Our hobby brand wants a twin-motor radio-controlled aeroplane that carries a nose camera for first-person flying. Buyers are club pilots who walk to a field with everything in a rucksack, throw the aeroplane by hand and land it on damp grass. They put it together without tools, fit their own radio, camera and battery, and repair it at home. It is sold with motors and servos fitted. A dearer version with wing-tip lights will share the airframe.

It is built under contract. The maker's works and regular suppliers cover machining, casting, sheet metal, plastics and bead-foam moulding, wood and film cutting, composites, wire work, printing, finishing and circuit assembly. Hobby motors and electronics are bought in.

| Need | Target or limit |
|---|---|
| Volume | 20,000 a year |
| Factory cost, without battery, radio and camera | 70 dollars |
| Take-off mass, with 225 g of battery, radio and camera | at most 500 g |
| Assembled, propellers at any angle | within 820 × 720 × 180 mm |
| Longest piece when packed | 400 mm |
| Supply | 11.1 V lithium polymer pack, 1300 mAh, 35 × 72 × 22 mm, 108 g, XT60 plug; room for longer packs |
| Slowest flying speed | at most 40 km/h |
| Control | full surface travel at 60 km/h; safe in a 100 km/h dive |
| Pull-up | 6 g |
| Static thrust | at least half the take-off weight |
| Flight controller | 30.5 mm square pattern, M3 |
| Camera | 14 mm wide, M2 side screws |
| Weather | −5 to 40 °C, damp |

**Design reasoning**

**What 500 g and a hand throw demand**

At 500 g and a lift coefficient of 1.0, a wing of 0.10 m² flies at √(2 × 4.9 / (1.2 × 0.10)) = 9.0 m/s, or 33 km/h. That is a speed an arm can give, so I fix the area there. A 6 g pull-up puts 14.7 N on each half of the wing. In the 100 km/h dive the air's pressure is 463 Pa, which sizes the tail and the control surfaces.

**A tail on a boom, propellers ahead of the wing**

A tailless wing has the fewest pieces, but it tolerates a balance shift of only about 5 % of its chord, here 7 mm. Buyers' packs differ too much for that. A foam body running back to the tail would be about 600 mm long and break the 400 mm packing limit. So a 341 mm pod carries the load, and a tube carries the tail.

The motors sit 122 mm out on each side. Pusher propellers there would need nacelles running back across the ailerons, which start 84.5 mm out, so they pull from ahead of the wing. Each 96.5 mm propeller has 76 mm pitch. At 27,000 rpm that is 34 m/s of pitch speed, enough for the dive.

A 1404 motor gives 0.018 N m continuously, or 51 W at the shaft. If half of that becomes useful flow, each propeller pulls (2 × 1.2 × 0.0073 × 25²)^⅓ = 2.2 N. Direct drive suffices.

The cost aim removes the rudder. Unequal thrust yaws the aeroplane, which saves a servo and a hinge. The fin is fixed.

**Wings that pull off**

A one-piece wing is 730 mm long and cannot be packed. Two panels slide onto a 4 mm carbon rod, 320 mm long, that crosses the cabin. At the pod's side the rod sees 14.7 N × 0.15 m = 2.2 N m. Its section modulus is 6.3 mm³, so the stress is 350 MPa. A 3 mm rod would see about 830 MPa, too near the strength of plain carbon rod once a landing knock is added.

The rod takes lift and bending. Two 4 mm pegs, 75 mm apart on each root fitting, take twist. A latch takes the pull, and a finger in the cabin releases it. A 2 × 8 pin header joins the power and signals as the wing goes home. Six pins a pole at 3 A carry 18 A, against 10 A drawn.

**Foam shells against the mass limit**

Moulded bead foam survives landings and is cheap at this volume. Our moulder's grade weighs 0.15 g/cm³, and a solid pair of wings in it would weigh about 140 g. So the wings are open underneath, with a 3.5 mm top skin and 3.5 mm ribs, and 0.1 mm polycarbonate film closes the bays. The pod has a 4.5 mm skin between frames. Its nose stays solid for crashes.

**A tail that goes back on level**

The boom is an 11 × 10 mm carbon tube, and the servo lead runs through it. In the dive the tail can load it with 463 × 0.028 × 0.8 = 10 N, 0.18 m behind the collar. That makes 1.8 N m on 41 mm³, or 44 MPa.

Two unlike pins, 2 and 3 mm, enter notches in the tube, so the tail fits only with the fin up. A threaded aluminium collar squeezes a slit nylon cone onto the tube. Nylon swells in damp air, so the socket's M16 × 1 thread is cut 0.15 mm under size.

At the rear, three screws squeeze the tail mount on the tube. At 100 N each and a friction of 0.3 they hold 2 × 0.3 × 300 × 5.5 mm = 1 N m. The fin asks about 0.2.

**Hinges, servos and their torque**

A hinge web moulded in the foam would be thinner than the mould can fill. Two tapes replace it, one underneath and one down in the groove, stuck together in the 1 mm gap. Whichever way the surface is pushed, one of them carries it in shear.

All surfaces move 25° each way. I take a hinge-moment coefficient of 0.01 per degree.

- Aileron, 230 × 47 mm: 0.021 N m at 60 km/h and 0.059 at 100 km/h. The servo gives 0.05 N m rated and 0.1 stalled. Through the linkage at its weakest point, 0.71, that is 0.036 and 0.071.
- Elevator, 247 × 36 mm: 0.037 N m at 100 km/h, against 0.066 rated.

One 5 g servo, one rod, one horn and one keeper serve all three places, which also serves the cost.

**Reaching the battery**

Two hatches cover the cabin, and one sliding catch locks both. The front hatch hooks under the nose deck and laps over the rear one. Its bolt has a 69° nose, so the hatch shuts with a push estimated at 6 to 11 N.

The pack lies on a plywood tray against a plywood bulkhead that is let into both pod halves and stops it in a crash. There the aeroplane is estimated to balance at station 191 (millimetres aft of the nose), 17 mm ahead of the neutral point. Heavier packs move aft along a clear lane 37 mm wide.

**Current and wires**

The battery feeds one board with four fused branches: 15 A to each wing, 2 A to the servos' 5 V converter and 1.5 A to the flight controller. A fault in one leaves the others alive. A 20 A speed controller sits in each wing, behind and just inboard of its motor. Motor and aileron servo have plugs, so either changes without soldering. A tie on the cabin's side rail keeps the pull on the battery plug off the solder.

**How the pieces are made**

- Pod halves, hatches, wings, control surfaces, stabiliser and fin: bead foam, fused by steam in moulds, with trailing edges 2.4 to 3 mm thick up to the rounded tips.
- Nacelles, root fittings, root sockets, scoops, catch and tail mount: PC-ABS injection mouldings, mostly 1 to 1.2 mm thick, with draft.
- Horns and their keepers, boom socket and collet: moulded nylon, which bends without cracking.
- Rails, trays and bulkhead: 1.5 mm plywood cut by laser, so they need no tooling.
- Collar: turned and milled 6061. Motor plates: 1.5 mm stamped 5052.
- Films and servo covers: die-cut polycarbonate. One film outline, turned over, fits both wings.
- Tip lenses: smoked polycarbonate over a pocket that already has room for the dearer version's lights.

**Building it and opening it again**

The plywood frame, root sockets and boom socket go into the belly, and the deck is glued on. After that, no board in the pod is glued or soldered in. Socket boards go in from outside and the rest through the hatch opening. Each wing gets its wiring loom, then nacelle, motor, film, servo and aileron. Boom, wings, battery and hatches follow, and the propellers go on last. With the elevator's pushrod off, two clamp screws, the boom's screw and two rear screws release the tail mount's top, with the fin, from the elevator servo.

**Check against the brief**

- Take-off mass: missed. The estimate is 532 g with the 108 g pack and 25 g of radio and camera gear. With the full 225 g it is 532 + 92 = 624 g. The foam's density causes this. Before release a lighter grade, with beads fine enough to fill the same moulds, must save 624 − 500 = 124 g, the balance must be worked out again, and the load and dive tests must be done on the softer wings and tail that it gives. The model still has the 0.15 g/cm³ grade.
- Assembled size: met, 730 × 645 × 159 mm with a blade upright, within 820 × 720 × 180 mm.
- Packed length: met, 356 of 400 mm, for the pod with its collar.
- Assembly without tools: met at the field, where boom, wings and hatches go on by hand and the propellers stay on the wings. The first fitting misses it: it takes a screwdriver for the propellers and the camera, whose mount is then glued into the nose, and a 5.5 mm spanner for the flight controller's nuts. The works can fit the propellers; whether the rest may take tools must be asked of the brand.
- Supply, controller and camera fits: met, with 147 mm of tray for the 72 mm pack and longer ones, M3 holes 30.5 mm apart and a 14 mm camera seat for M2 screws. A pack much lighter than 108 g would put the balance too far aft.
- Slowest speed: about 36 km/h at 624 g; to be tested.
- Full travel at 60 km/h: met by calculation. At 100 km/h the ailerons' rated torque covers only about 15°. Safety in the dive, flutter included, is to be tested.
- 6 g: the rod sees about 440 MPa at 624 g, which it bears: plain carbon rod takes about 1,000 MPa. The foam wing beyond the rod's end is to be load-tested.
- Thrust: about 4.4 N, or 0.7 of the weight at 624 g; to be tested.
- Hand throw: open. The blades pass 33 mm from the pod's side, so a grip behind them must be added to the belly, or the motors must start after release.
- Damp: allowed for in the collar's thread. The tapes' glue from −5 to 40 °C is to be tested. The circuit boards have no coating in the model yet, though the wing film's cooling slots face the grass; they need one before release.
- Volume: the processes suit 20,000 a year, but cycle times and the number of moulds are still to be worked out.
- Cost: not costed. The missing rudder, the shared linkage parts and film outline, and the untooled plywood serve it. All pieces and the assembly must be priced against the 70 dollars.

One hazard isn't solved. An upright blade reaches 14.5 mm below the belly, so the pilot must land with the motors stopped and let the ground turn the blades level. Either the motors move up by 15 mm, or the brand must say whether its pilots can land so.

design.py (build123d, millimetres) builds the pieces and their assembly, and ends with product, the parts list, where each made piece names the folder of its shop programs. Part 1 of 3:

FILE: design.py
"""Twin-motor FPV aeroplane: foam pod, plug-in wings, tube boom and tail."""

from bisect import bisect
from functools import cache
from math import atan, cos, degrees, hypot, pi, radians, sin, sqrt, tan

from build123d import *

# x runs to the right wing, y forward from the nose, z up from the belly. A station is a distance aft of the nose.

# ---------------------------------------------------------------- general
WALL = 1.2  # injection mouldings
DRAFT, FOAM_DRAFT = 1, 1.5  # degrees
GLUE = 0.1  # bond line
THROW = 25  # of ailerons and elevator, each way

# ---------------------------------------------------------------- pod
POD_LENGTH, BOOM_Z = 341, 32
POD_ROWS = [  # station, half width, top, bottom, how round
    (0, 31.5, 39, 6, 0), (15, 33.5, 45.5, 4.5, 0), (30, 35, 51, 3, 0), (58, 37.5, 59.5, 1.5, 0),
    (100, 40.5, 68.5, 0, 0), (140, 41.5, 74, 0, 0), (185, 40.5, 76, 0.5, 0), (237, 36, 72, 3.5, 0),
    (278, 30.5, 64, 9, 0.1), (309, 24.5, 55, 14.5, 0.35), (328, 18, 48.5, 18.5, 0.7), (POD_LENGTH, 12, 43.5, 21, 1),
]
SEAM_AT_NOSE = 22  # belly and deck meet on a plane that rises to the boom's axis
SIDE_LEAN, CHANNEL = 3, 3.5  # of the flanks; depth of the belly between its runners
NOSE_PLAN = [(20, 2.5, 14), (36, 12)]
CABIN_FRONT, CABIN_REAR, CABIN_HALF, FLOOR_Z = 23, 275, 27, 12
LEDGE_END = 38  # the floor carries the tray's front end
RAMP = (234, 19)  # where the floor starts to rise, and its height at the rear
PEGS = [(26, 20), (33.5, 154), (24, 275.5), (15, 316)]
POD_SHELL = 4.5  # the skin between the frames
BELLY_BAYS = [(-45, 88, 149), (23.5, 159, 194), (23.5, 198, 228), (12, 234, 271), (11.5, 280, 306)]  # from x outward, stations; the nose is solid, for crashes
DECK_BAYS = [(20, 88, 149), (14, 159, 271), (11.5, 280, 306)]
BAND = (95, 130, 11)  # stations and top of the belly band
GEAR_SLOT, GEAR_KEY = (31, 12, 2.6), 4  # from the centre, length, width; the round keyway in its middle
OVAL = (188, 60, 29)  # station, length and width of the belly camera's recess
OVAL_MARKS, MARK_D = (184, 195), 8.5  # where the fill gun and an ejector meet it

# ---------------------------------------------------------------- hatches and catch
SEAT = [(50, 50), (150, 60), (270, 60)]  # station and height of the rim that the hatches lie on
HATCH_GAP = 0.25
HATCH_FRONT = [(0, 55, 110), (46, 65.5)]
HATCH_JOINT = [(46, 183), (23.5, 183, 5), (16.5, 207.5, 4)]
HATCH_REAR = [(46, 234), (29.5, 234, 2.5), (26, 255, 7)]
OPENING = (61, 254)  # stations of the cabin's mouth
LIP_FRONT, LIP_HALF, LIP_Z = 221, 21.5, 55  # the rear hatch's lugs slide under these lips
NOSE_CEILING = 47
FRONT_HATCH_BAY = [(25, 70), (45, 70), (45, 178.5), (19.5, 178.5), (13, 202), (9, 202), (9, 160), (25, 160)]
REAR_HATCH_BAY, HATCH_POCKET = [(27.5, 188), (45, 188), (45, 221), (24, 221), (24, 200)], (17, 222, 249, 65)  # the pocket's half width, stations and roof
CATCH_PLATE, CATCH_Z = (159, 205, 10), 75.2  # stations and width; its top face
CATCH_WELL, WELL_FLOOR, GUIDE_END = (168, 192), 67.6, 203  # two ribs guide the bolt to just ahead of its nose
GRIP_RIBS = (180, 184.5, 189)  # across the slider
STEM, STEM_AT, CATCH_TRAVEL = 4.6, 188, 4.5
BOLT_Z, BOLT_TIP, BOLT_THICK = 66.2, 210.2, 2.6
BOLT_RAMP = (3.2, 8.5)  # run and fall of the nose, 69 degrees: 6 N on the hatch pushes the bolt back at a friction of 0.3, 11 N at 0.4
SPRING_D, SPRING_WIRE, SPRING_COILS, SPRING_FREE = 4.5, 0.5, 14, 21  # 2 N at rest, 4.8 N drawn back
SPRING_FITTED = STEM_AT - STEM / 2 - CATCH_WELL[0]
KEEPER, KEEPER_Z, KEEPER_TOP = (14, 9, 207.6), BOLT_Z + 0.4, 74.6  # width, length, front station; its underside; it lines the rear hatch's edge up to the skin

# ---------------------------------------------------------------- vents and camera
# rows: station, half width, height of the base, half width and height of the top
FRONT_SCOOP = [(15, 14.5, 44.6, 13.6, 45.6), (23.5, 15.3, 47.6, 11.5, 54), (45, 17.2, 55.2, 16.3, 56.2)]
REAR_SCOOP = [(273, 14.7, 64.1, 13.8, 65.2), (290, 12.5, 59.5, 10.5, 65), (300, 11.2, 56.8, 10.3, 58)]
FRONT_SLOTS, REAR_SLOTS = (17.8, 23, 3.1), (291, 297.5, 2.7)  # stations and pitch
SLOT_COUNT, SLOT_WIDTH, SKIRT = 7, 1.5, 2.5
CAMERA_Z, CAMERA_SIDE, CAMERA_AT, LENS_D = 22.5, 14, 16, 10  # 14 mm nano camera with M2 side holes
NOSE_WINDOW = [(18.5, 14, 2), (22.5, CAMERA_Z, 3), (18.5, 31, 2)]
NOSE_WINDOW_DEPTH = 11

# ---------------------------------------------------------------- inside the cabin
PLY = 1.5
RAIL, RAIL_POST = (62, 232, 12.5, 23.5), (156, 178, 40)  # stations, bottom and top
RAIL_MARKS = (70, 6, 14)  # first station, pitch and number of the holes that mark the battery's place
TRAY_Z = 15.5
TRAY_TOP = TRAY_Z + PLY
BULKHEAD_AT, BULKHEAD = 27, (26, 10.5, 35)  # half width, bottom and top; let into both halves of the pod, it stops the battery in a crash
BATTERY_TRAY, BOARD_TRAY = (BULKHEAD_AT + PLY, 176), (186, 231)
TRAY_TAB, BATTERY_TABS, BOARD_TABS = 10, (80, 154), (196, 219)
# With this pack against the bulkhead it balances at station 191, 17 mm ahead of the neutral point; a heavier pack goes further aft.
# Nothing stands in the battery's lane, 37 wide, from the bulkhead to the spar.
BATTERY = (35, 72, 22)  # three cells, 1300 mAh
BATTERY_AT = BULKHEAD_AT + PLY + BATTERY[1] / 2
BATTERY_PAD, PAD_X, PAD_AT = (10, 110, 1.5), 11.5, 90  # hook tape on the tray, loop tape on the pack: it cannot slide
BATTERY_Z = TRAY_TOP + BATTERY_PAD[2]
STRAP, STRAP_AT, STRAP_PITCH, STRAP_SLOTS = 16, 70, 23, 4
STACK_AT, STACK_HOLES, STACK_BOARD = 210, 30.5, 36  # the 30.5 mm flight controller pattern, M3
STACK_NUT, SPACER, PCB = 2.4, 10, 1.2
POWER_BOARD = (-19, 19, -38, 19)  # it runs on aft of the stack, where fingers reach its two sockets from above
POWER_PADS = {"battery+": (15.5, -4), "battery-": (15.5, 3),
              "supply 5V": (0.5, 16.5), "supply 5V return": (3, 16.5), "supply return": (5.5, 16.5), "supply 11V": (8, 16.5)}  # its wire holes
BRANCH_SOCKETS, BRANCH_PINS = {1: -33.5, -1: -24.5}, (5, 1.8)  # the right and the left wing's XT30, on its middle line; pitch and hole
PORT_AT, PORT_HEIGHT, SUPPLY_PORT = 14.5, 5.5, (4.25, 8.5)  # the controller's sockets open upward
RECEIVER, RECEIVER_AT = (18, 11, 3.5), 257
RADIO_AERIAL, RADIO_AERIAL_AT = (4.5, 0.8, 36), (21.5, 270.3, 17)  # upright on the cabin's rear frame, away from battery and carbon
TRANSMITTER, TRANSMITTER_Z = (5, 24, 24), 18  # on the left rail's post, in the cooling air
VIDEO_AERIAL, VIDEO_AERIAL_AT = (4.5, 25), 172  # it stands above battery and spar; the foam lets the waves through
SATELLITE = (22, 22, 8)  # in the rear hatch's pocket, with only foam above it
BATTERY_PLUG_AT = 91  # the XT60 lies on the pack, on leads long enough to lift it out of the cabin
TIE_AT, TIE_Z = 172, 27.5  # a tie holds the harness to the right rail's post, so that pulling the plug spares the solder
# Keyed plugs: width, thickness, length of the shroud, length of the other half, depth of its nose, wall
XT60, XT30, MR30, MICRO_PLUG = (15.6, 8.1, 16, 8, 7.5, 1), (10.2, 5.2, 11, 6, 5.5, 0.6), (13.4, 5.2, 12, 8, 5.5, 0.6), (7, 3.6, 7, 2.5, 3.5, 0.5)

# ---------------------------------------------------------------- wing (its own z = 0 is the flat underside)
WING_Z, HALF_SPAN, TIP_X = 28, 365, 351
LEADING, TRAILING = (131, 0.071), (314, -0.142)  # station at the centre line, and sweep as a slope
NOSE_RISE = 0.029  # height of the leading edge as part of the chord
EDGE, STAB_EDGE = 2.4, 3  # trailing edges, as thin as the foam mould fills
AIRFOIL_TOP = [(0, 0), (0, 0.02), (0.06, 0.05), (0.2, 0.078), (0.42, 0.083), (0.65, 0.06), (0.86, 0.026), (1, 0)]
AIRFOIL_CHIN = [(0, 1), (0, 0.45), (0.05, 0.12), (0.17, 0), (0.28, 0)]
TIP_ROWS = [(354.5, 157.5, 254, 0.95), (358, 160.5, 242.5, 0.84), (361, 164.5, 230, 0.67), (363, 169.5, 220, 0.49),
            (364.4, 176, 210, 0.29), (HALF_SPAN, 184, 202, 0.13)]  # x, stations, part of the full thickness
LENS_SEAM = (187, 199)
AILERON_X, END_GAP, AILERON_CHORD = (84.5, 314), 3.4, 47
# The foam web is thinner than the mould can fill. Two tapes take its place, one underneath and one down in the groove, stuck together in the gap:
# whichever way the surface is pushed, one of them carries it in shear, so neither peels
HINGE_GAP, BEVELS, TAPE, GROOVE_TAPE = 1, (3, 20), (16, 0.06), (7, 3.9)  # the second's height in the ailerons and in the elevator
HORN_X, AILERON_STEM = 200, 15.5
SPAR_AT, SPAR_Z, SPAR_D, SPAR_LENGTH = 186, 7.3, 4, 320
SLEEVE_D, SLEEVE_BORE, SLEEVE_X = 5.5, 4.2, (47, 160)
ROOT_GAP, ROOT_PLATE = 0.3, 1.2
ROOT_PLAN = [(30, 160), (43.5, 160), (53.5, 168.5, 3), (53, 205, 150), (50.5, 241, 3), (37, 251), (30, 251)]
ROOT_PEGS, PEG_D, PEG_LENGTH = (169, 244), 4, 8  # they enter before the plug's pins do
PLUG_AT, PLUG_Z, PLUG_X = 209, 7.6, 42.6  # station, height, and face of the wing's plug board
PITCH, PIN_ROWS, HEADER, SOCKET = 2.54, 8, 2.5, 8.5  # 2 x 8 pin header and socket at 2.54 mm
PLUG_BOARD, PLUG_HOLES = (33, 13), 27
PLUG_PADS = {"+": (-6.3, -4.6), "-": (1.3, -4.6), "ground": (2.5, 4.7), "5V": (5, 4.7), "servo": (7.5, 4.7), "throttle": (10, 4.7)}
BATTERY_HOLE, POWER_HOLE, SUPPLY_HOLE, SIGNAL_HOLE = 2.2, 1.4, 1, 0.8  # for 16, 18, 22 and 28 AWG
BATTERY_WIRE, POWER_WIRE, PHASE_WIRE, SUPPLY_WIRE, SIGNAL_WIRE = 2.8, 2, 1.4, 1.3, 0.9  # over the insulation
LATCH_AT, LATCH_WIDTH, LATCH_Z, LATCH_THICK, BARB, LATCH_X = 233.5, 8, 7, 1.2, 1, 23.5
LATCH_NOSE, LATCH_STROKE = 4, 1.8  # a finger in the cabin presses the nose down, as far as its stop
SOCKET_FRAME, SOCKET_DEPTH = [(163, 24), (249, 24), (249, 41.5), (228, 46.5), (163, 46.5)], 7.5
WING_SHELL, RIB, LAND, SPAR_WEB = 3.5, 3.5, 3, 6.3  # top skin, ribs, what the films stick to, and half of the web round the spar
FILM, FILM_FRONT, FILM_X, FILM_TAIL = 0.1, 0.15, (43.2, 350.5), 282  # it closes the bays from this part of the chord aft
COVER, COVER_X, COVER_FRONT = 0.25, (137, 207), 194.5  # the servo's cover peels off
INNER_RIB, OUTER_BAYS = 86.5, 3
LAMP_POCKET, LAMP_WIRE_AT = (168, 183), 180  # room and wire way for the lights of the dearer version; this one has none
MOTOR_PLUG_AT, SERVO_PLUG_AT = 149, (153, 206, 8)  # where their halves meet; the roof that the servo's is stuck to
ESC, ESC_AT = (24, 12, 4), (104, 203, 6.5)

# ---------------------------------------------------------------- nacelle, motor, propeller
MOTOR_X, FIREWALL = 122, 126
NACELLE_ROWS = [(FIREWALL, 11.6, -11.6, 11.6), (140, 11.1, -11.1, 11.2), (154, 9.9, -9.2, 10.3), (170, 7, -3, 7.8)]  # station, half width, bottom, top
SADDLE_PLAN = [(19.5, 130), (19.3, 157, 30), (13, 172.5, 2)]
NACELLE_VENT = (4, 140, 14, 2)  # from the axis, station, length, width
LUG_X, LUG_D, LUG_LENGTH = 12.3, 4.8, 8.5
MOTOR_PLATE, MOTOR_HOLES = 1.5, 9  # 1404 motor base: four M2 on a 9 mm circle
BELL_D, BELL_Z, PROP_SEAT = 17.5, (3.2, 11), 12.8
PROP_D, PROP_PITCH, PROP_HUB, PROP_HOLES = 96.5, 76, 5.5, 5  # seat: 1.5 mm shaft and two M2 at 5 mm
PROP_ANGLE = {1: -12, -1: 27}

# ---------------------------------------------------------------- boom and tail (their own z = 0 is the boom's axis)
BOOM_D, BOOM_FIT, BOOM_BORE, BOOM = 11, 11.1, 10, (308, 508)  # the tube is bought at size, so the play is in its seats
THROAT = 9  # the servo's plug passes the boom's stops
KEYS, KEY_AT, KEY_TIP = {1: (2, 5), -1: (3, 6)}, 310.5, 4.9  # top and bottom pin: unlike, so the boom goes in only with the fin up
SOCKET_FRONT, SOCKET_STEP, SHANK_D, SOCKET_D = 285, 305, 12, 14.2  # its shank spreads the tail's moment in the foam
SOCKET_RIBS = (KEY_AT, 327)
THREAD_D, THREAD, TAP_DEPTH = 16, (341.5, 347), 7.5  # M16 x 1: its stations on the socket, its depth in the collar
THREAD_PLAY = 0.15  # off the socket's flanks, on the diameter: room for the nylon to swell and for the collar's anodising
COLLET_START, COLLET = 348.5, (14, 12.6, 6.5)  # the cone's diameters and length
COLLAR_FRONT, COLLAR_D, COLLAR_END_D, COLLAR_LENGTH, COLLAR_LAND = 342, 22, 16, 14, 3  # tight, it still stands 1 mm off the pod
FLUTES, FLUTE_D, FLUTE_DEPTH, FLUTE_END = 8, 4, 0.7, 5.2  # they stop short of the band that the jaws hold
STAB_HALF, STAB_LEADING, STAB_CREST, STAB_TRAILING = 159, (501.5, 0.148), 546, 602.5
STAB_THICK, MOUNT_WALL = 5, 1
STAB_TIP = [(151, 524.2, 0.98), (154.5, 526, 0.92), (157, 528.5, 0.8), (158.4, 531.5, 0.69), (STAB_HALF, 536, 0.59)]
ELEVATOR_AT, ELEVATOR_HALF, ELEVATOR_HORN_X, ELEVATOR_STEM = 566, 123.4, 12, 12
STRIP, STRIP_AT = (280, 1, 3), 552  # carbon stiffener
MOUNT_ROWS = [(483, 8.8, 8.6, 8.4), (491, 10.4, 9.6, 9.4), (503, 11.8, 10.4, 9.6), (518, 13.5, 10.8, 9.4),
              (538, 13.5, 10.6, 8.2), (552, 11, 8.6, 7), (561, 7, 6.4, 5.8)]  # station, half width, up, down
MOUNT_FLANGE = [(12, 505.5), (15, 505.5), (23, 523, 6), (11, 542)]
BOOM_SCREW_AT, BOOM_SCREW_Z, BOOM_NUT_Z = 495, -7, 6.8
# The mount's seats have the tube's size and its halves stand apart, so three screws squeeze the boom; the one through it also sets the tail level.
# At 100 N a screw and a friction of 0.3 they hold 1 N m; the fin asks 0.2
CLAMP_GAP, CLAMP_SCREWS, CLAMP_SEAT, CRADLES = 0.5, (7.8, 499), -2.8, (488, 502)
COVER_SCREWS, COVER_SEAT = (7.7, 544), -3.9  # with these and the boom's screws out, the top lifts off the servo
FIN_ROOT, FIN_TIP = (18, 488, 603, 11.2), (110, 582, 644, 7.6)  # height, stations, thickness
FIN_HEIGHT, FIN_FLOOR, FIN_TENON = 112, 9.6, 555
FIN_CORE, FIN_CORE_AT, FIN_CORE_LEAN = [(0, 44, 5.2), (102, 27, 2.2)], 515, 40  # a hollow that opens inside the cuff: height, length, width; station at its foot; degrees aft
FIN_SECTION = [(0, 0), (0, 0.5), (0.08, 0.88), (0.3, 1.08), (0.62, 0.85), (0.86, 0.38), (1, 0)]

# ---------------------------------------------------------------- servo and linkage
SERVO_LENGTH, SERVO_THICK, SERVO_HEIGHT, SERVO_OUTPUT = 20, 8.4, 17, 4.4  # 5 g class; the output's distance from the end
SERVO_DECK, SERVO_EAR, ARM, ARM_THICK = 4.5, 3.8, 12, 1.5
AILERON_SERVO_Z, ELEVATOR_SERVO_Z = 4.9, 3.8
ROD_WIRE, ROD_STEP, ROD_BEND, ROD_TAIL, ROD_END, LINK = 1.2, 4, 1.25, 4, 26, 37
ROD_THREAD, ROD_PITCH = 9.5, 0.25  # M1.2; 6.5 of it lie in the clevis, which is turned to trim by up to 3 mm; once it is snapped on, horn and Z-bend lock the thread
HORN_HEIGHT, HORN_REACH, HORN_THICK, HORN_BASE, GRIP = 12, 9.5, 1.5, (7.5, 14, 1.2), 3.6
HORN_KEEPER, PIN_D = (8, 12.5, 1.4), 1.5
CLEVIS_LENGTH, CLEVIS_FORK, CLEVIS_LUG = 17.5, 9.5, 14.5


# ================================================================ sketches and features
CUT, KEEP = Mode.SUBTRACT, Mode.INTERSECT


def sketch(points, radius=0):
    """A flat face through the points; a third number is that corner's own radius."""
    with BuildSketch() as face:
        Polygon(*[p[:2] for p in points], align=None)
        for p in points:
            if r := (p[2] if len(p) > 2 else radius):
                fillet(face.vertices().sort_by_distance((p[0], p[1], 0))[0], r)
    return face.face()


def plan(points, radius=0):
    """From above: x and station."""
    return sketch([(p[0], -p[1], *p[2:]) for p in points], radius)


def side(points, radius=0):
    """From the side: station and height."""
    return sketch([(-p[0], *p[1:]) for p in points], radius)


def both(points):
    """The right half of an outline, and its mirror image."""
    return [*points, *[(-p[0], *p[1:]) for p in reversed(points) if p[0]]]


def oblong(u0, u1, v0, v1):
    return [(u0, v0), (u1, v0), (u1, v1), (u0, v1)]


def disc(d, u=0, v=0):
    return Face(Wire.make_circle(d / 2)).moved(Location((u, v)))


def slot(length, width, u=0, v=0, turn=0):
    with BuildSketch() as face:
        with Locations((u, v)):
            SlotOverall(length, width, rotation=turn)
    return face.face()


def pad(face, start, end, plane=Plane.XY, draft=0, mode=Mode.ADD):
    """Extrudes a sketch between two offsets of a plane; draft narrows it toward the end."""
    if not draft:
        return extrude(plane.offset(start) * face, abs(end - start), dir=plane.z_dir * (end - start), mode=mode)
    rim = face.outer_wire()
    far = rim.offset_2d(-abs(end - start) * tan(radians(draft)), kind=Kind.INTERSECTION)
    return loft([plane.offset(start) * face, plane.offset(end) * Face(far)], ruled=True, mode=mode)


def pocket(face, start, end, plane=Plane.XY, draft=0):
    return pad(face, start, end, plane, draft, CUT)


def prism(face, start, end, plane=Plane.XY, draft=0):
    """The same as a free solid, to shape another with."""
    return pad(face, start, end, plane, draft, Mode.PRIVATE).solid()


def grown(face, by):
    return Face(face.outer_wire().offset_2d(by, kind=Kind.INTERSECTION))


def curve(points):
    """A smooth curve inside its control polygon: it never overshoots, so it keeps its draft."""
    spans = len(points) - 3
    return Edge.make_bspline(points, [0] * 3 + list(range(spans + 1)) + [spans] * 3, 3)


def inset(points, by):
    """A control polygon moved to its left."""
    moved = []
    for k, (u, v) in enumerate(points):
        (u0, v0), (u1, v1) = points[max(k - 1, 0)], points[min(k + 1, len(points) - 1)]
        length = hypot(u1 - u0, v1 - v0)
        moved.append((u - by * (v1 - v0) / length, v + by * (u1 - u0) / length))
    return moved


def closed(*edges):
    """The edges, with straight lines across the gaps between them."""
    gaps = [(a @ 1, b @ 0) for a, b in zip(edges, edges[1:] + edges[:1])]
    return Wire([e for edge, (p, q) in zip(edges, gaps) for e in ([edge, Edge.make_line(p, q)] if (p - q).length > 1e-6 else [edge])])


def row_at(rows, at):
    """The sizes between two rows, on a smooth curve through all."""
    k = min(max(bisect([r[0] for r in rows], at) - 1, 0), len(rows) - 2)
    before, a, b, after = rows[max(k - 1, 0)], rows[k], rows[k + 1], rows[min(k + 2, len(rows) - 1)]
    h = b[0] - a[0]
    t = (at - a[0]) / h
    return [(1 + 2 * t) * (1 - t) ** 2 * a[i] + t * t * (3 - 2 * t) * b[i]
            + h * t * (1 - t) * ((1 - t) * (b[i] - before[i]) / (b[0] - before[0]) - t * (after[i] - a[i]) / (after[0] - a[0]))
            for i in range(1, len(a))]


def steps(start, end, count):
    return [start + (end - start) * k / count for k in range(count + 1)]


# ================================================================ pod
SEAM_SLOPE = (BOOM_Z - SEAM_AT_NOSE) / POD_LENGTH
SEAM = Plane((0, 0, SEAM_AT_NOSE), x_dir=(1, 0, 0), z_dir=(0, SEAM_SLOPE, 1))
BOOM_PLANE = Plane((0, 0, BOOM_Z), x_dir=(1, 0, 0), z_dir=(0, -1, 0))
DECK_SHAPE = [(0.92, 0.78), (0.76, 0.93), (0.62, 0.965), (0.3, 1), (0, 1)]
DECK_ROUND = [(0.74, 0.72), (0.58, 0.85), (0.42, 0.94), (0.2, 1), (0, 1)]
BELLY_SHAPE = [(0.94, 0.88), (0.86, 1), (0.76, 1), (0.68, 1), (0.62, 1), (0.55, 1), (0.3, 1), (0, 1)]
BELLY_ROUND = [(0.82, 0.62), (0.72, 0.73), (0.62, 0.82), (0.52, 0.88), (0.42, 0.93), (0.32, 0.97), (0.16, 1), (0, 1)]


def seam_z(station):
    return SEAM_AT_NOSE + SEAM_SLOPE * station


def pod_curve(station, up, depth=0):
    """Half of the pod's section, above (1) or below (-1) the seam, depth under the skin."""
    half, top, bottom, round_ = row_at(POD_ROWS, station)
    mid, lean = seam_z(station), tan(radians(SIDE_LEAN))
    high = top - mid if up > 0 else mid - bottom
    points = [(half + 2 * lean, -2), (half - 0.25 * high * lean, 0.25 * high),
              (half * (1 - 0.08 * round_) - 0.64 * high * lean, (0.64 - 0.14 * round_) * high)]
    for k, (a, b) in enumerate(zip(*((DECK_SHAPE, DECK_ROUND) if up > 0 else (BELLY_SHAPE, BELLY_ROUND)))):
        u, v = (p + (q - p) * round_ for p, q in zip(a, b))
        points.append((u * half, v * high - CHANNEL * (1 - round_) * (up < 0 and k >= 4)))
    return curve([(u, -station, mid + up * v) for u, v in inset(both(points), depth)])


@cache
def pod_skin(up):
    """The deck's or the belly's outer body, with its bevelled nose."""
    with BuildPart() as skin:
        loft([Face(closed(pod_curve(s, up))) for s in steps(0, POD_LENGTH, 22)])
        split(bisect_by=SEAM, keep=Keep.TOP if up > 0 else Keep.BOTTOM)
        nose = plan(both([(0, 1.2, 90), *NOSE_PLAN, (60, 30), (60, 400)]))
        bevel = Vector(0, -0.36, up)
        extrude(nose.moved(Location(Vector(0, 0, SEAM_AT_NOSE) - bevel * 12)), 85, dir=bevel, mode=KEEP)
    return skin.part


@cache
def pod_core(up):
    """What lies under the deck's or the belly's skin."""
    return Solid.make_loft([closed(pod_curve(s, up, POD_SHELL)) for s in steps(CABIN_FRONT, KEY_AT, 18)])


def pod_bays(up, outlines):
    """The hollows under the skin inside these outlines, and in the mirror images of those that lie on one side."""
    mirrored = [[(-x, s) for x, s in outline] for outline in outlines if min(x for x, _ in outline) > 0]
    return [prism(plan(outline, 1.5), BOOM_Z - 14 * up, BOOM_Z + 45 * up, draft=0.6) & pod_core(up) for outline in outlines + mirrored]


def between_frames(bays):
    return [oblong(x, 45, front, rear) for x, front, rear in bays]


def flank_x(station):
    return row_at(POD_ROWS, station)[0]


@cache
def flank(gap):
    """All that lies inboard of the pod's right side and this gap."""
    line = Edge.make_spline([Vector(flank_x(s) + gap, -s, -20) for s in steps(110, 320, 7)])
    return Solid.extrude(Face(closed(line, Edge.make_line((0, -320, -20), (0, -110, -20)))), (0, 0, 100))


def belly_layer(depth, stations=(BAND[0] - 4, BAND[1] + 4)):
    """A length of the belly's body, so far under its skin."""
    return Solid.make_loft([closed(pod_curve(s, -1, depth)) for s in steps(*stations, 3)])


def scoop_body(rows, wall=0, skirt=SKIRT):
    """A vent scoop's outer body, or with a wall the room inside it."""
    sections = []
    for k, (station, half, base, top_half, top) in enumerate(rows):
        ahead = wall * (1 - k)
        if k != 1:
            part = abs(ahead / (rows[1][0] - station))
            half, base, top_half, top = (a + (b - a) * part for a, b in zip(rows[k][1:], rows[1][1:]))
        lean = tan(radians(DRAFT))
        points = [(half - wall + lean * skirt, base - skirt), (half - wall, base - 0.9 * wall), (top_half - 0.6 * wall, top - 1.15 * wall)]
        sections.append(Wire.make_polygon([(u, -station - ahead - (1 - k) * lean * (v - base), v) for u, v in both(points)]))
    return Solid.make_loft(sections, ruled=True)


def scoop_floor(rows):
    (s0, _, z0, *_), (s1, _, z1, *_) = rows[0], rows[-1]
    return Plane((0, -s0, z0 - SKIRT), x_dir=(1, 0, 0), z_dir=(0, z1 - z0, s1 - s0))


def scoop_seat(rows):
    """The recess that a scoop is glued into."""
    (s0, w0, *_), (s1, w1, *_) = rows[0], rows[-1]
    return prism(plan(both([(w0 + 0.2, s0 - 0.2), (w1 + 0.2, s1 + 0.2)])), 35, 80).split(scoop_floor(rows).offset(-GLUE))


def above_seat(outline, draft, lift=0):
    """What lies over the hatch rim inside an outline."""
    rim = side([*[(s, z + lift) for s, z in SEAT], (SEAT[-1][0], 90), (SEAT[0][0], 90)])
    return (prism(outline, 55, 80, draft=draft) + prism(outline, 45, 55)) & prism(rim, -50, 50, Plane.YZ)


def key_top(way):
    """How far a key pin's outer end lies from the boom's axis."""
    return KEY_TIP + KEYS[way][1]


def boom_socket_seat(up):
    """The bed of the boom socket, its flanges and the lead's duct, in one half of the pod."""
    bed = [prism(disc(d + 2 * GLUE), front - 0.2, POD_LENGTH + 1, BOOM_PLANE) for d, front in ((SHANK_D, SOCKET_FRONT), (SOCKET_D, SOCKET_STEP))]
    half = KEYS[up][0] / 2 + 1.8
    boss = prism(plan(oblong(-half, half, KEY_AT - half, KEY_AT + half)), BOOM_Z - 3 * up, BOOM_Z + (key_top(up) + 0.2) * up)
    ribs = [prism(plan(oblong(-9.7, 9.7, s - 1.1, s + 1.1)), BOOM_Z - 3 * up, BOOM_Z + 9.7 * up) for s in SOCKET_RIBS]
    duct = prism(plan(oblong(-8, 8, CABIN_REAR - 4, SOCKET_FRONT), 1), BOOM_Z - 6 * up, BOOM_Z + (17 if up > 0 else -8), draft=DRAFT)
    return [*bed, boss, *ribs, duct]


def pod_openings(up):
    """What both halves leave free: camera window, wing sockets and boom socket."""
    window = prism(grown(sketch(both(NOSE_WINDOW)), GLUE), -1, NOSE_WINDOW_DEPTH + GLUE, Plane.XZ)
    passage = prism(sketch(both([(13, 14.6, 1), (14, CAMERA_Z), (13, 30.4, 1)])), 5, CABIN_FRONT + 4, Plane.XZ)
    frame = grown(side(SOCKET_FRAME, 3), GLUE)
    return [window, passage, prism(frame, 20, 45, Plane.YZ), prism(frame, -20, -45, Plane.YZ), *boom_socket_seat(up)]


def bulkhead_slot():
    half, bottom, top = BULKHEAD
    return prism(sketch(oblong(-half - 0.2, half + 0.2, bottom - 0.2, top + 0.2)), BULKHEAD_AT - GLUE, BULKHEAD_AT + PLY + GLUE, Plane.XZ)


def cabin_plan():
    return plan(both([(21, CABIN_FRONT, 5), (CABIN_HALF, 56, 20), (CABIN_HALF, 236, 20), (18, CABIN_REAR, 6)]))


def belly_room():
    floor = side([(20, 40), (20, TRAY_Z), (LEDGE_END, TRAY_Z), (LEDGE_END + 2, FLOOR_Z), (RAMP[0], FLOOR_Z), (CABIN_REAR + 2, RAMP[1]), (CABIN_REAR + 2, 40)])
    return prism(cabin_plan(), FLOOR_Z - 1, 36, draft=-0.6) & prism(floor, -40, 40, Plane.YZ)


def make_belly():
    with BuildPart() as belly:
        add(pod_skin(-1))
        add(belly_room(), mode=CUT)
        add(pod_openings(-1), mode=CUT)
        add(prism(plan(oblong(-50, 50, BAND[0] - GLUE, BAND[1] + GLUE)), -1, BAND[2] + GLUE) - belly_layer(WALL + GLUE), mode=CUT)
        station, length, width = OVAL
        roof = row_at(POD_ROWS, station)[2] + CHANNEL
        ring = prism(slot(length + 19, width + 13, 0, -station - 3, 90), 0, 10) - prism(slot(length + 16, width + 10, 0, -station - 3, 90), -1, 11)
        add(ring - belly_layer(1, (station - 42, station + 46)), mode=CUT)  # the groove round the recess
        pocket(slot(length + 2, width + 2, 0, -station, 90), 2, roof + 3.5, draft=12)
        pad(slot(length - 7, width - 7, 0, -station, 90), roof + 4, roof + 1, draft=25)
        for mark in OVAL_MARKS:
            pocket(disc(MARK_D, 0, -mark), roof, roof + 1.5)
        x, station = GEAR_SLOT[0], sum(BAND[:2]) / 2
        gear_pads = [prism(plan(oblong(way * (x - 6.5), way * 45, station - 11, station + 11)), 0, BAND[2]) for way in (1, -1)]
        add([bay - gear_pads for bay in pod_bays(-1, between_frames(BELLY_BAYS))], mode=CUT)
        add(bulkhead_slot(), mode=CUT)
        for way in (1, -1):
            pocket(slot(GEAR_SLOT[1] + 3, GEAR_KEY + 3, way * GEAR_SLOT[0], -sum(BAND[:2]) / 2, 90), -1, 7)
            for x, station in PEGS:
                pad(disc(4.6, way * x, -station), seam_z(station) - 1, seam_z(station) + 3, draft=8)
    return belly.part


def deck_room():
    """The cabin's upper part, with the lips and decks that hold the hatches."""
    ceiling = side([(CABIN_FRONT - 1, 15), (CABIN_FRONT - 1, 39), (48, NOSE_CEILING), (OPENING[0], NOSE_CEILING), (OPENING[0], 66), (LIP_FRONT, 66),
                    (LIP_FRONT, LIP_Z), (266, LIP_Z), (CABIN_REAR + 1, 51), (CABIN_REAR + 1, 15)])
    return prism(cabin_plan(), 20, 67, draft=2) & prism(ceiling, -40, 40, Plane.YZ)


def deck_windows():
    """Under the rear hatch, the front scoop and the rear scoop."""
    return [prism(plan(oblong(-LIP_HALF, LIP_HALF, LIP_FRONT - 6, OPENING[1]), 4), 50, 67, draft=0.6),
            prism(plan(oblong(-11, 11, 21, 41), 2), 26, 60, draft=DRAFT), prism(plan(oblong(-6, 6, 278, 296), 2), 45, 70, draft=DRAFT)]


def deck_bays():
    """They leave a ledge for the hatches to lie on."""
    ledge = side([(30, 15), (30, SEAT[0][1] - POD_SHELL), (SEAT[0][0], SEAT[0][1] - POD_SHELL), (SEAT[1][0], LIP_Z), (KEY_AT, LIP_Z), (KEY_AT, 15)])
    return [bay & prism(ledge, -50, 50, Plane.YZ) for bay in pod_bays(1, between_frames(DECK_BAYS))]


def make_deck():
    with BuildPart() as deck:
        add(pod_skin(1))
        add(above_seat(grown(plan(both([*HATCH_FRONT, *HATCH_REAR])), HATCH_GAP), -DRAFT), mode=CUT)
        add(deck_room(), mode=CUT)
        add(deck_windows(), mode=CUT)
        add(pod_openings(1), mode=CUT)
        add([scoop_seat(FRONT_SCOOP), scoop_seat(REAR_SCOOP)], mode=CUT)
        add([*deck_bays(), bulkhead_slot()], mode=CUT)
        for way in (1, -1):
            for x, station in PEGS:
                pocket(disc(4.8, way * x, -station), seam_z(station) - 1, seam_z(station) + 3.4, draft=8)
    return deck.part


def seat_z(station):
    (s0, z0), (s1, z1) = SEAT[:2]
    return min(z0 + (z1 - z0) * (station - s0) / (s1 - s0), z1)


def make_front_hatch():
    with BuildPart() as hatch:
        add(pod_skin(1))
        add(above_seat(grown(plan(both([*HATCH_FRONT, *HATCH_JOINT])), -HATCH_GAP / 2), DRAFT), mode=KEEP)
        front, rear, level = OPENING[0] + 1, 160, SEAT[1][0]
        plug = side([(front, seat_z(front) + 1), (front, NOSE_CEILING - 4.2), (70, NOSE_CEILING - 4.2), (78, seat_z(78) - 4),
                     (level, seat_z(level) - 4), (rear, seat_z(rear) - 4), (rear, seat_z(rear) + 1), (level, seat_z(level) + 1)])
        pad(plug, -24.8, 24.8, Plane.YZ)
        pad(plan(oblong(-15, 15, OPENING[0] - 7, front + 3), 2), NOSE_CEILING - 4.2, NOSE_CEILING - 0.2)  # tongue
        add(pod_bays(1, [oblong(-21, 21, 72, 163)]), mode=CUT)
        add(pod_bays(1, [FRONT_HATCH_BAY]), mode=CUT)
        start, end, width = CATCH_PLATE
        pocket(plan(oblong(-width / 2 - GLUE, width / 2 + GLUE, start - GLUE, end + GLUE), 1.5), CATCH_Z - WALL - GLUE, 80)
        pocket(plan(oblong(-4.6, 4.6, CATCH_WELL[0] - 1.5, GUIDE_END + 0.3)), 58, 76)
        pocket(plan(oblong(-5, 5, 174, 212)), 58, BOLT_Z + 0.4)  # the bolt's way
    return hatch.part


def make_rear_hatch():
    with BuildPart() as hatch:
        add(pod_skin(1))
        add(above_seat(grown(plan(both([*reversed(HATCH_JOINT), *HATCH_REAR])), -HATCH_GAP / 2), DRAFT), mode=KEEP)
        half, top = LIP_HALF - 0.4, SEAT[1][1]
        pad(plan(oblong(-half, half, 201, OPENING[1] - 0.4), 4), LIP_Z - 4.2, top)  # its front is the front hatch's ledge
        pad(plan(oblong(-25, 25, LIP_FRONT + 3, LIP_FRONT + 12), 1.5), LIP_Z - 4.2, LIP_Z - 0.2)  # lugs
        pad(plan(oblong(-12, 12, OPENING[1] - 5, OPENING[1] + 7), 2), LIP_Z - 4.2, LIP_Z - 0.2)  # tongue
        half, face = KEEPER[0] / 2 + GLUE, KEEPER[2]
        pocket(plan(oblong(-half, half, 198, face + KEEPER[1] + GLUE)), 45, KEEPER_Z + WALL)
        pocket(plan(oblong(-half, half, 198, face + WALL + GLUE)), 45, 80)
        half, front, rear, roof = HATCH_POCKET
        pocket(plan(oblong(-half, half, front, rear), 4), 45, roof, draft=3)
        add(pod_bays(1, [REAR_HATCH_BAY]), mode=CUT)
    return hatch.part


def make_band():
    with BuildPart() as band:
        add(belly_layer(0))
        pad(plan(oblong(-50, 50, *BAND[:2])), -1, BAND[2], mode=KEEP)
        add(belly_layer(WALL), mode=CUT)
        for way in (1, -1):  # sockets for the optional wheel legs
            x, y = way * GEAR_SLOT[0], -(BAND[0] + BAND[1]) / 2
            pad(slot(GEAR_SLOT[1] + 2.6, GEAR_SLOT[2] + 2.6, x, y, 90), 0.9, 6, draft=DRAFT)
            pad(disc(GEAR_KEY + 2.6, x, y), 1.1, 6, draft=DRAFT)
            pocket(disc(GEAR_KEY, x, y), -1, 4.8, draft=DRAFT)
            pocket(slot(GEAR_SLOT[1], GEAR_SLOT[2], x, y, 90), -1, 4.8, draft=DRAFT)
    return band.part


def scoop(rows, slots):
    with BuildPart() as vent:
        add(scoop_body(rows, 0, SKIRT + 1))
        split(bisect_by=scoop_floor(rows), keep=Keep.TOP)
        add(scoop_body(rows, WALL, SKIRT + 2), mode=CUT)
        with BuildSketch(Plane.XY.offset(rows[1][2] - 8)):
            with Locations((0, -(slots[0] + slots[1]) / 2)):
                with GridLocations(slots[2], 0, SLOT_COUNT, 1):
                    RectangleRounded(SLOT_WIDTH, slots[1] - slots[0], 0.4)
        extrude(amount=20, mode=CUT)
    return vent.part


def make_front_scoop():
    return scoop(FRONT_SCOOP, FRONT_SLOTS)


def make_rear_scoop():
    return scoop(REAR_SCOOP, REAR_SLOTS)


def nose_cup(depth):
    """The camera mount's body, this far under its skin."""
    face = plan(both([(0, depth - 0.4, 60), (16.5, 1.2 + depth, 8), (25, 5.5 + depth), (25, 30)]))
    return prism(grown(sketch(both(NOSE_WINDOW)), -depth - 0.01), NOSE_WINDOW_DEPTH + 2 * depth, -1, Plane.XZ, DRAFT) & prism(face, 0, 40)


def make_camera_mount():
    with BuildPart() as mount:
        add(nose_cup(0))
        add(nose_cup(WALL), mode=CUT)
        for way in (1, -1):
            inner = CAMERA_SIDE / 2
            pad(sketch(oblong(way * (inner - 0.1), way * (inner + 1.5), CAMERA_Z - 4.5, CAMERA_Z + 4.5)), 1.2, CAMERA_AT + 2, Plane.XZ, 0.6)
            pocket(sketch([(way * 10.2, 17.5), (way * 17, 17.5), (way * 19.3, CAMERA_Z), (way * 17, 27.5), (way * 10.2, 27.5)], 1), -1, 6, Plane.XZ)  # air inlets
        pocket(slot(8.2, 2.2, -CAMERA_AT - 3, CAMERA_Z), -10, 10, Plane.YZ)
        pocket(disc(LENS_D + 1, 0, CAMERA_Z), -1, 4, Plane.XZ)
    return mount.part


# ================================================================ hatch catch
def make_catch_housing():
    start, end, width = CATCH_PLATE
    half = STEM / 2 + 0.2
    with BuildPart() as housing:
        pad(plan(oblong(-width / 2, width / 2, start, end), 1.5), CATCH_Z - WALL, CATCH_Z)
        pad(plan(oblong(-half - 1.3, half + 1.3, CATCH_WELL[0] - 1.3, CATCH_WELL[1] + 1.3), 1), CATCH_Z - WALL, WELL_FLOOR - WALL, draft=DRAFT)
        for way in (1, -1):
            pad(plan(oblong(way * (half - 0.2), way * (half + 1), CATCH_WELL[1] + 0.6, GUIDE_END)), CATCH_Z - WALL, WELL_FLOOR - WALL, draft=0.6)
        pocket(plan(oblong(-half, half, *CATCH_WELL)), WELL_FLOOR, CATCH_Z + 1, draft=-0.6)
        pocket(plan(oblong(-half + 0.05, half - 0.05, STEM_AT - STEM / 2 - CATCH_TRAVEL, STEM_AT + STEM / 2)), 60, WELL_FLOOR + 1)
    return housing.part


def make_catch_slider():
    start, end, width = CATCH_PLATE
    base = CATCH_Z + 0.1
    with BuildPart() as slider:
        pad(plan(oblong(-4, 4, start + 5, end - 0.5), 2), base, base + 1.3)
        grip = side([(start + 9, base + 1), (start + 27, base + 6, 5), (end - 9, base + 6, 2), (end - 4, base + 1)])
        add(prism(grip, -2, 2, Plane.YZ) & prism(plan(oblong(-1, 1, start, end)), base, base + 7, draft=2))
        for station in GRIP_RIBS:
            pad(plan(oblong(-3.4, 3.4, station - 0.55, station + 0.55)), base + 1, base + 2.5, draft=2)
        pad(plan(oblong(-STEM / 2, STEM / 2, STEM_AT - STEM / 2, STEM_AT + STEM / 2), 0.6), BOLT_Z - 0.8, base, draft=-0.6)
        pocket(disc(1.65, 0, -STEM_AT), BOLT_Z - 0.8, base - 0.2, draft=0.5)
    return slider.part


def make_catch_bolt():
    heel, low = BOLT_TIP - BOLT_RAMP[0], BOLT_Z - 0.5 - BOLT_RAMP[1]
    with BuildPart() as bolt:
        pad(side([(STEM_AT - 7, BOLT_Z), (BOLT_TIP, BOLT_Z), (BOLT_TIP, BOLT_Z - 0.5), (heel, low), (heel - 1.2, low), (heel - 1.5, BOLT_Z - BOLT_THICK - 1), (heel - 2.5, BOLT_Z - BOLT_THICK),
                  (STEM_AT - 7, BOLT_Z - BOLT_THICK)]), -5, 5, Plane.YZ)
        pad(plan(oblong(-4.4, 4.4, STEM_AT - 9, BOLT_TIP + 2)), BOLT_Z, low - 1, draft=DRAFT, mode=KEEP)
        pocket(plan(oblong(-STEM / 2 - 0.1, STEM / 2 + 0.1, STEM_AT - STEM / 2 - 0.1, STEM_AT + STEM / 2 + 0.1), 0.6), BOLT_Z - 0.8, BOLT_Z + 1)
        pocket(disc(2.2, 0, -STEM_AT), 60, 70)
    return bolt.part


def make_catch_spring():
    with BuildPart() as spring:
        pad(disc(SPRING_D), 0, SPRING_FITTED)
        pocket(disc(SPRING_D - 2 * SPRING_WIRE), 0, SPRING_FITTED)
    return spring.part


def make_catch_keeper():
    """An angle: the bolt's nose slides down its face and springs under its foot."""
    width, length, face = KEEPER
    with BuildPart() as keeper:
        pad(plan(oblong(-width / 2, width / 2, face, face + length)), KEEPER_Z, KEEPER_Z + WALL, draft=0.6)
        pad(plan(oblong(-width / 2, width / 2, face, face + WALL + GLUE)), KEEPER_Z, KEEPER_TOP, draft=0.6)
        fillet(keeper.edges().filter_by(Axis.X).group_by(Axis.Z)[-1].sort_by(Axis.Y)[-1], 0.5)
    return keeper.part


# ================================================================ plywood frame
def make_rail():
    """Lies flat: x is minus the station, y the height."""
    (start, end, bottom, top), (front, rear, post_top), (first, pitch, marks) = RAIL, RAIL_POST, RAIL_MARKS
    with BuildPart() as rail:
        with BuildSketch():
            add(side([(start, bottom), (end, bottom), (end, top), (rear, top), (rear, post_top), (front, post_top), (front, top), (start, top)], 2))
            with Locations(*[(-s, TRAY_Z + PLY / 2) for s in BATTERY_TABS + BOARD_TABS]):
                Rectangle(TRAY_TAB + 0.2, PLY + 0.2, mode=CUT)
            with Locations(*[(-first - k * pitch, top - 3) for k in range(marks)]):
                Circle(1, mode=CUT)
            with Locations((-TIE_AT, TIE_Z)):
                with GridLocations(0, 2 * BATTERY_WIRE + 1.2, 1, 2):  # for the tie
                    RectangleRounded(3, 1.6, 0.4, mode=CUT)
        extrude(amount=PLY)
    return rail.part


def tray_edge(stations, end):
    """A tray's right edge, from its first tab aft."""
    inner, outer = CABIN_HALF - PLY, CABIN_HALF - 0.1
    return [*[p for s in stations for p in ((inner, s - TRAY_TAB / 2), (outer, s - TRAY_TAB / 2), (outer, s + TRAY_TAB / 2), (inner, s + TRAY_TAB / 2))], (inner, end, 2)]


def make_battery_tray():
    front, rear = BATTERY_TRAY
    with BuildPart() as tray:
        with BuildSketch():
            nose = [(TRAY_TAB / 2, BULKHEAD_AT), (TRAY_TAB / 2, front), (19, front, 2), (CABIN_HALF - PLY, RAIL[0] - 3, 10)]
            add(plan(both([*nose, *tray_edge(BATTERY_TABS, rear)])))
            with Locations(*[(0, -STRAP_AT - k * STRAP_PITCH) for k in range(STRAP_SLOTS)]):
                with GridLocations(BATTERY[0] + 2, 0, 2, 1):  # the strap goes through the pair nearest the pack's middle
                    RectangleRounded(3, STRAP + 1.5, 0.5, mode=CUT)
            with Locations(*[(0, -STRAP_AT - k * STRAP_PITCH) for k in range(-1, STRAP_SLOTS + 1)]):
                RectangleRounded(2 * PAD_X - BATTERY_PAD[0], STRAP + 1.5, 4, mode=CUT)
        extrude(amount=PLY)
    return tray.part


def make_bulkhead():
    """Lies flat: y is the height."""
    half, bottom, top = BULKHEAD
    with BuildPart() as bulkhead:
        with BuildSketch():
            add(sketch(oblong(-half, half, bottom, top), 1.5))
            with Locations((0, TRAY_Z + PLY / 2)):
                Rectangle(TRAY_TAB + 0.2, PLY + 0.2, mode=CUT)
            with Locations((0, 25)):
                with GridLocations(BATTERY[0], 0, 2, 1):  # cooling air and the camera's lead pass beside the pack
                    RectangleRounded(8, 12, 2, mode=CUT)
        extrude(amount=PLY)
    return bulkhead.part


def make_board_tray():
    with BuildPart() as tray:
        with BuildSketch():
            add(plan(both([(CABIN_HALF - PLY, BOARD_TRAY[0], 2), *tray_edge(BOARD_TABS, BOARD_TRAY[1])])))
            with Locations((0, -STACK_AT)):
                RectangleRounded(22, 22, 5, mode=CUT)
                with GridLocations(STACK_HOLES, STACK_HOLES, 2, 2):
                    Circle(1.6, mode=CUT)
        extrude(amount=PLY)
    return tray.part


# ================================================================ wing: the right one; the left is its mirror image
def leading(x):
    return LEADING[0] + LEADING[1] * x


def trailing(x):
    return TRAILING[0] + TRAILING[1] * x


def chord_z(x, station):
    """Height of the plane through the leading and trailing edges, which the mould parts on."""
    return EDGE / 2 + NOSE_RISE * (trailing(x) - station)


def airfoil(x, depth=0, tip=None):
    """The wing's section at x, depth under the skin; tip squeezes it to (front, rear, parts of the thickness above and below)."""
    at = TIP_X if tip else x
    front, chord = leading(at), trailing(at) - leading(at)
    top = [(front + u * chord, chord_z(at, front + u * chord) + v * chord + u * EDGE / 2) for u, v in AIRFOIL_TOP]
    chin = [(front + u * chord, v * chord_z(at, front)) for u, v in AIRFOIL_CHIN]
    points = [*reversed(top), *chin[1:], (front + chord, 0)]
    if depth:
        points = inset(points, depth)
        points[0], points[-1] = (front + chord, depth + 0.5), (front + chord, depth)
    if tip:
        start, end, up, down = tip
        place = lambda s: start + (s - front) / chord * (end - start)
        points = [(place(s), chord_z(x, place(s)) + (z - chord_z(at, s)) * (up if z > chord_z(at, s) else down)) for s, z in points]
    points = [Vector(x, -s, z) for s, z in points]
    nose = len(top) - 1
    return closed(curve(points[:nose + 1]), curve(points[nose:-1]), Edge.make_line(*points[-2:]))


def tip_cap(wall=0):
    """The rounded tip; with a wall, the foam under the tip lens."""
    reach, chord = HALF_SPAN - TIP_X, trailing(TIP_X) - leading(TIP_X)
    up, down = 1 - wall / (0.07 * chord), 1 - wall / (0.028 * chord)
    rows = [(TIP_X, leading(TIP_X), trailing(TIP_X), 1), *TIP_ROWS]
    return Solid.make_loft([airfoil(TIP_X + (x - TIP_X) * (1 - wall / reach), tip=(a + wall, b - 4 * wall, k * up, k * down)) for x, a, b, k in rows])


@cache
def wing_skin():
    return Solid.make_loft([airfoil(20), airfoil(TIP_X)], ruled=True)


def wing_core(x0, x1, depth0, depth1):
    """The wing between two x, so far under its skin at each."""
    return Solid.make_loft([airfoil(x0, depth0), airfoil(x1, depth1)], ruled=True)


def lens_region():
    slope = (LENS_SEAM[1] - LENS_SEAM[0]) / (HALF_SPAN - TIP_X)
    return prism(plan([(TIP_X - 30, 130), (TIP_X + 30, 130), (TIP_X + 30, LENS_SEAM[0] + 30 * slope), (TIP_X - 30, LENS_SEAM[0] - 30 * slope)]), -20, 30)


HINGE_SWEEP = degrees(atan(-TRAILING[1]))
AILERON_HINGE = Plane((0, AILERON_CHORD - TRAILING[0], 0), x_dir=(1, -TRAILING[1], 0), z_dir=(0, 0, 1))  # x along it, y forward
HORN_ALONG = (HORN_X - AILERON_STEM * sin(radians(HINGE_SWEEP))) / cos(radians(HINGE_SWEEP))
AILERON_LINK = AILERON_HINGE.location * Location((HORN_ALONG, 0, 0))
MOTOR_Z = chord_z(MOTOR_X, leading(MOTOR_X))


def servo_ahead(stem, horn_z, arm_z):
    """How far the servo's axis lies ahead of the hinge."""
    return HORN_REACH - stem + sqrt(LINK ** 2 - (horn_z - arm_z) ** 2)


AILERON_SERVO = servo_ahead(AILERON_STEM, -HORN_HEIGHT, AILERON_SERVO_Z - ARM)

def behind_hinge(hinge, lean, gap):
    """All that lies aft of a hinge's bevel, which starts gap behind the line and leans aft."""
    rise = tan(radians(lean))
    across = Plane(hinge.origin, x_dir=hinge.y_dir, z_dir=hinge.x_dir)
    return prism(sketch([(-gap + 2 * rise, -2), (-gap - 20 * rise, 20), (-90, 20), (-90, -2)]), -400, 400, across)


def servo_bed(play, toward):
    """A servo's outline from above, about its output axis; its long end points toward +1 (forward) or -1."""
    top, ear = -ROD_STEP / 2 - SERVO_DECK, -ROD_STEP / 2 - SERVO_DECK - 3.5
    short, long_ = -SERVO_OUTPUT - play, SERVO_LENGTH - SERVO_OUTPUT + play
    points = [(top + play, short), (top + play, long_), (ear + play, long_), (ear + play, long_ + SERVO_EAR), (ear - 1 - play, long_ + SERVO_EAR), (ear - 1 - play, long_),
              (top - SERVO_HEIGHT - play, long_), (top - SERVO_HEIGHT - play, short), (ear - 1 - play, short), (ear - 1 - play, short - SERVO_EAR), (ear + play, short - SERVO_EAR), (ear + play, short)]
    return sketch([(u, v * toward) for u, v in points])


def saddle_plan():
    return plan([(MOTOR_X + p[0], *p[1:]) for p in both(SADDLE_PLAN)])


def saddle_core(extra=0):
    return wing_core(MOTOR_X - 25, MOTOR_X + 25, WALL + extra, WALL + extra)


def root_core(extra=0):
    """What lies under the root fitting's flange."""
    return wing_core(30, 58, 2.2 + extra, 0.9 + extra) + prism(plan(oblong(29, 59, 150, 260)), -8, 6)


def aileron_bay():
    return prism(plan(oblong(AILERON_X[0] - END_GAP, AILERON_X[1] + END_GAP, 200, 320)), -5, 25) & behind_hinge(AILERON_HINGE, -BEVELS[0], -HINGE_GAP / 2)


def film_front(x, inside=0):
    return x, leading(x) + FILM_FRONT * (trailing(x) - leading(x)) + inside


def film_rear(x, inside=0):
    """Just ahead of the hinge tape."""
    return x, trailing(x) - AILERON_CHORD - TAPE[0] / 2 - 0.5 - inside


def film_plan(gap=None):
    """The underside's film; with a gap, it goes round the servo's cover."""
    (root, tip), corner = FILM_X, AILERON_X[0] - END_GAP - 1
    saddle = [film_front(MOTOR_X - 18.5), (MOTOR_X - 13.5, 173), (MOTOR_X + 13.5, 173), film_front(MOTOR_X + 18.5)]
    inner, outer = (COVER_X[0] - gap, COVER_X[1] + gap) if gap else COVER_X
    notch = [film_rear(outer), (outer, COVER_FRONT - gap), (inner, COVER_FRONT - gap), film_rear(inner)] if gap else []
    return plan([(root, 179), (54, 179), film_front(54), *saddle, film_front(tip), film_rear(tip), *notch, film_rear(corner), (corner, FILM_TAIL), (root, FILM_TAIL)], 1.5)


def wing_bays():
    """The hollows between the ribs, open downward; speed controller and servo plug keep a flat pad each."""
    front, rear = (lambda x: film_front(x, LAND)), (lambda x: film_rear(x, LAND))
    ahead, behind, corner, tail = SPAR_AT - SPAR_WEB, SPAR_AT + SPAR_WEB, AILERON_X[0] - END_GAP - 1 - LAND, FILM_TAIL - LAND
    (inner, outer), sleeve_end = COVER_X, SLEEVE_X[1] + 4
    ribs = steps(outer + LAND + 0.5, FILM_X[1] - LAND + RIB, OUTER_BAYS)
    outlines = [[front(57), front(100), (100, ahead), (57, ahead)],
                [(57, behind), (INNER_RIB, behind), rear(INNER_RIB), rear(corner), (corner, tail), (FILM_X[0] + LAND, tail), (FILM_X[0] + LAND, 254), (57, 247)],
                [(INNER_RIB + RIB, behind), (inner - LAND, behind), rear(inner - LAND), rear(INNER_RIB + RIB)],
                [(inner + LAND, COVER_FRONT + LAND), (167, COVER_FRONT + LAND), rear(167), rear(inner + LAND)],
                [front(144), front(outer), (outer, COVER_FRONT - LAND), (sleeve_end, COVER_FRONT - LAND), (sleeve_end, ahead), (144, ahead)],
                *[[front(a), front(b - RIB), rear(b - RIB), rear(a)] for a, b in zip(ribs, ribs[1:])]]
    (x, station, z), (plug_x, plug_at, plug_z) = ESC_AT, SERVO_PLUG_AT
    pads = [prism(plan(oblong(INNER_RIB, x + ESC[0] / 2, station - ESC[1] / 2, station + ESC[1] / 2)), z + ESC[2], 20),
            prism(plan(oblong(plug_x - 7, plug_x, plug_at - 3.5, plug_at + 3.5)), plug_z, 20)]
    core = wing_skin().moved(Location((0, 0, -WING_SHELL)))
    return [(prism(plan(outline, 2), -1, 18, draft=FOAM_DRAFT) & core) - pads for outline in outlines]


def motor_plug_bay():
    """A slot in the leading edge, inside the nacelle: with the motor's plate off, the plug draws out forward."""
    half, roof = MR30[0] / 2 - 0.15, MOTOR_Z + MR30[1] / 2 + GLUE
    return [prism(plan(oblong(MOTOR_X - half, MOTOR_X + half, 130, end)), -1, top) for end, top in ((172, roof), (MOTOR_PLUG_AT, 25))]


@cache
def make_right_wing():
    with BuildPart() as wing:
        add(wing_skin())
        add(tip_cap() - lens_region())
        add(tip_cap(WALL + 0.2 + GLUE) & lens_region())
        add(flank(ROOT_GAP), mode=CUT)
        add(aileron_bay(), mode=CUT)
        add(prism(grown(saddle_plan(), GLUE), -5, 25) - saddle_core(GLUE), mode=CUT)
        root = prism(grown(plan(ROOT_PLAN), GLUE), -5, 25)
        add(root - root_core(GLUE), mode=CUT)
        add(root & flank(ROOT_GAP + ROOT_PLATE + GLUE), mode=CUT)
        # the underside's pockets and channels
        pocket(grown(film_plan(), 0.2), -1, COVER + GLUE)
        pocket(slot(20, SLEEVE_D + 0.1, -SPAR_AT, SPAR_Z + SLEEVE_D / 2 + 0.05 - 10, 90), 30, SLEEVE_X[1] + 0.5, Plane.YZ)
        pocket(plan(oblong(30, SLEEVE_X[0] + 0.2, SPAR_AT - 4, SPAR_AT + 8)), -1, SPAR_Z + 4)
        pocket(plan(oblong(30, PLUG_X + PCB + GLUE, PLUG_AT - 17, PLUG_AT + 17)), -1, 25)
        pocket(plan(oblong(35, 51, PLUG_AT - 12, PLUG_AT + 12), 1), -1, 25)
        pocket(plan(oblong(45, 62, PLUG_AT - 11, PLUG_AT + 11), 1), -1, 11.5)
        add([*wing_bays(), *motor_plug_bay()], mode=CUT)
        pocket(plan(oblong(INNER_RIB - 3, INNER_RIB + RIB + 1.5, 196, 213)), -1, 10)
        pocket(plan(oblong(MOTOR_X - 3.5, MOTOR_X + 3.5, 170, 198)), -1, 4.5)
        pocket(plan(oblong(126, 172, 203, 209)), -1, 7.5)
        pocket(plan(oblong(TIP_X + 1, HALF_SPAN + 1, *LAMP_POCKET)), -1, 20)
        pocket(plan(oblong(200, TIP_X + 2, LAMP_WIRE_AT - 1.5, LAMP_WIRE_AT + 1.5)), -1, 3)
        pocket(plan(oblong(161, 166, 189, 200)), -1, 3)
        link = Plane(AILERON_LINK * Location((0, AILERON_SERVO, 0)))
        pocket(servo_bed(GLUE, -1), -1, AILERON_SERVO_Z + SERVO_THICK / 2 + GLUE, link)
        pocket(sketch(oblong(-12, 1.5, -9, 9), 1), -1, AILERON_SERVO_Z + SERVO_THICK / 2 + GLUE, link)
        pocket(sketch(oblong(-32, -9, 0, 8), 1), -1, 6, link)
    return wing.part


@cache
def make_right_aileron():
    with BuildPart() as aileron:
        add(wing_skin())
        pad(plan(oblong(*AILERON_X, 200, 320)), -5, 25, mode=KEEP)
        add(behind_hinge(AILERON_HINGE, BEVELS[1], HINGE_GAP / 2), mode=KEEP)
        stem = AILERON_LINK * Location((0, -AILERON_STEM, 0))
        pocket(sketch(oblong(-1, 1, -2.8, 2.8)), -1, 15, Plane(stem))
        pocket(sketch(oblong(-HORN_KEEPER[0] / 2 - 0.3, HORN_KEEPER[0] / 2 + 0.3, -HORN_KEEPER[1] / 2 - 0.3, HORN_KEEPER[1] / 2 + 0.3), 1.5), GRIP, 15, Plane(stem.position), -2)
    return aileron.part


def make_right_lens():
    with BuildPart() as lens:
        add(tip_cap())
        add(lens_region(), mode=KEEP)
        add(tip_cap(WALL + 0.2), mode=CUT)
    return lens.part


def fairing(depth=0):
    """The nacelle's round body, depth under its skin."""
    rings = []
    for k, (station, half, bottom, top) in enumerate(NACELLE_ROWS):
        at = Plane((MOTOR_X, -station + depth * (k == 0), MOTOR_Z + (top + bottom) / 2), x_dir=(1, 0, 0), z_dir=(0, -1, 0))
        rings.append(Wire([Edge.make_circle(1).transform_geometry(Matrix([[half - depth, 0, 0, 0], [0, (top - bottom) / 2 - depth, 0, 0], [0, 0, 1, 0]]))]).moved(at.location))
    return Solid.make_loft(rings)


def nacelle_hollow():
    """The room for the motor's wires and screw heads, and the lugs' pilot holes."""
    return [fairing(WALL + 0.1), *[prism(disc(1.65, MOTOR_X + way * LUG_X, MOTOR_Z), FIREWALL - 1, FIREWALL + LUG_LENGTH - 1.4, Plane.XZ, 0.5) for way in (1, -1)]]
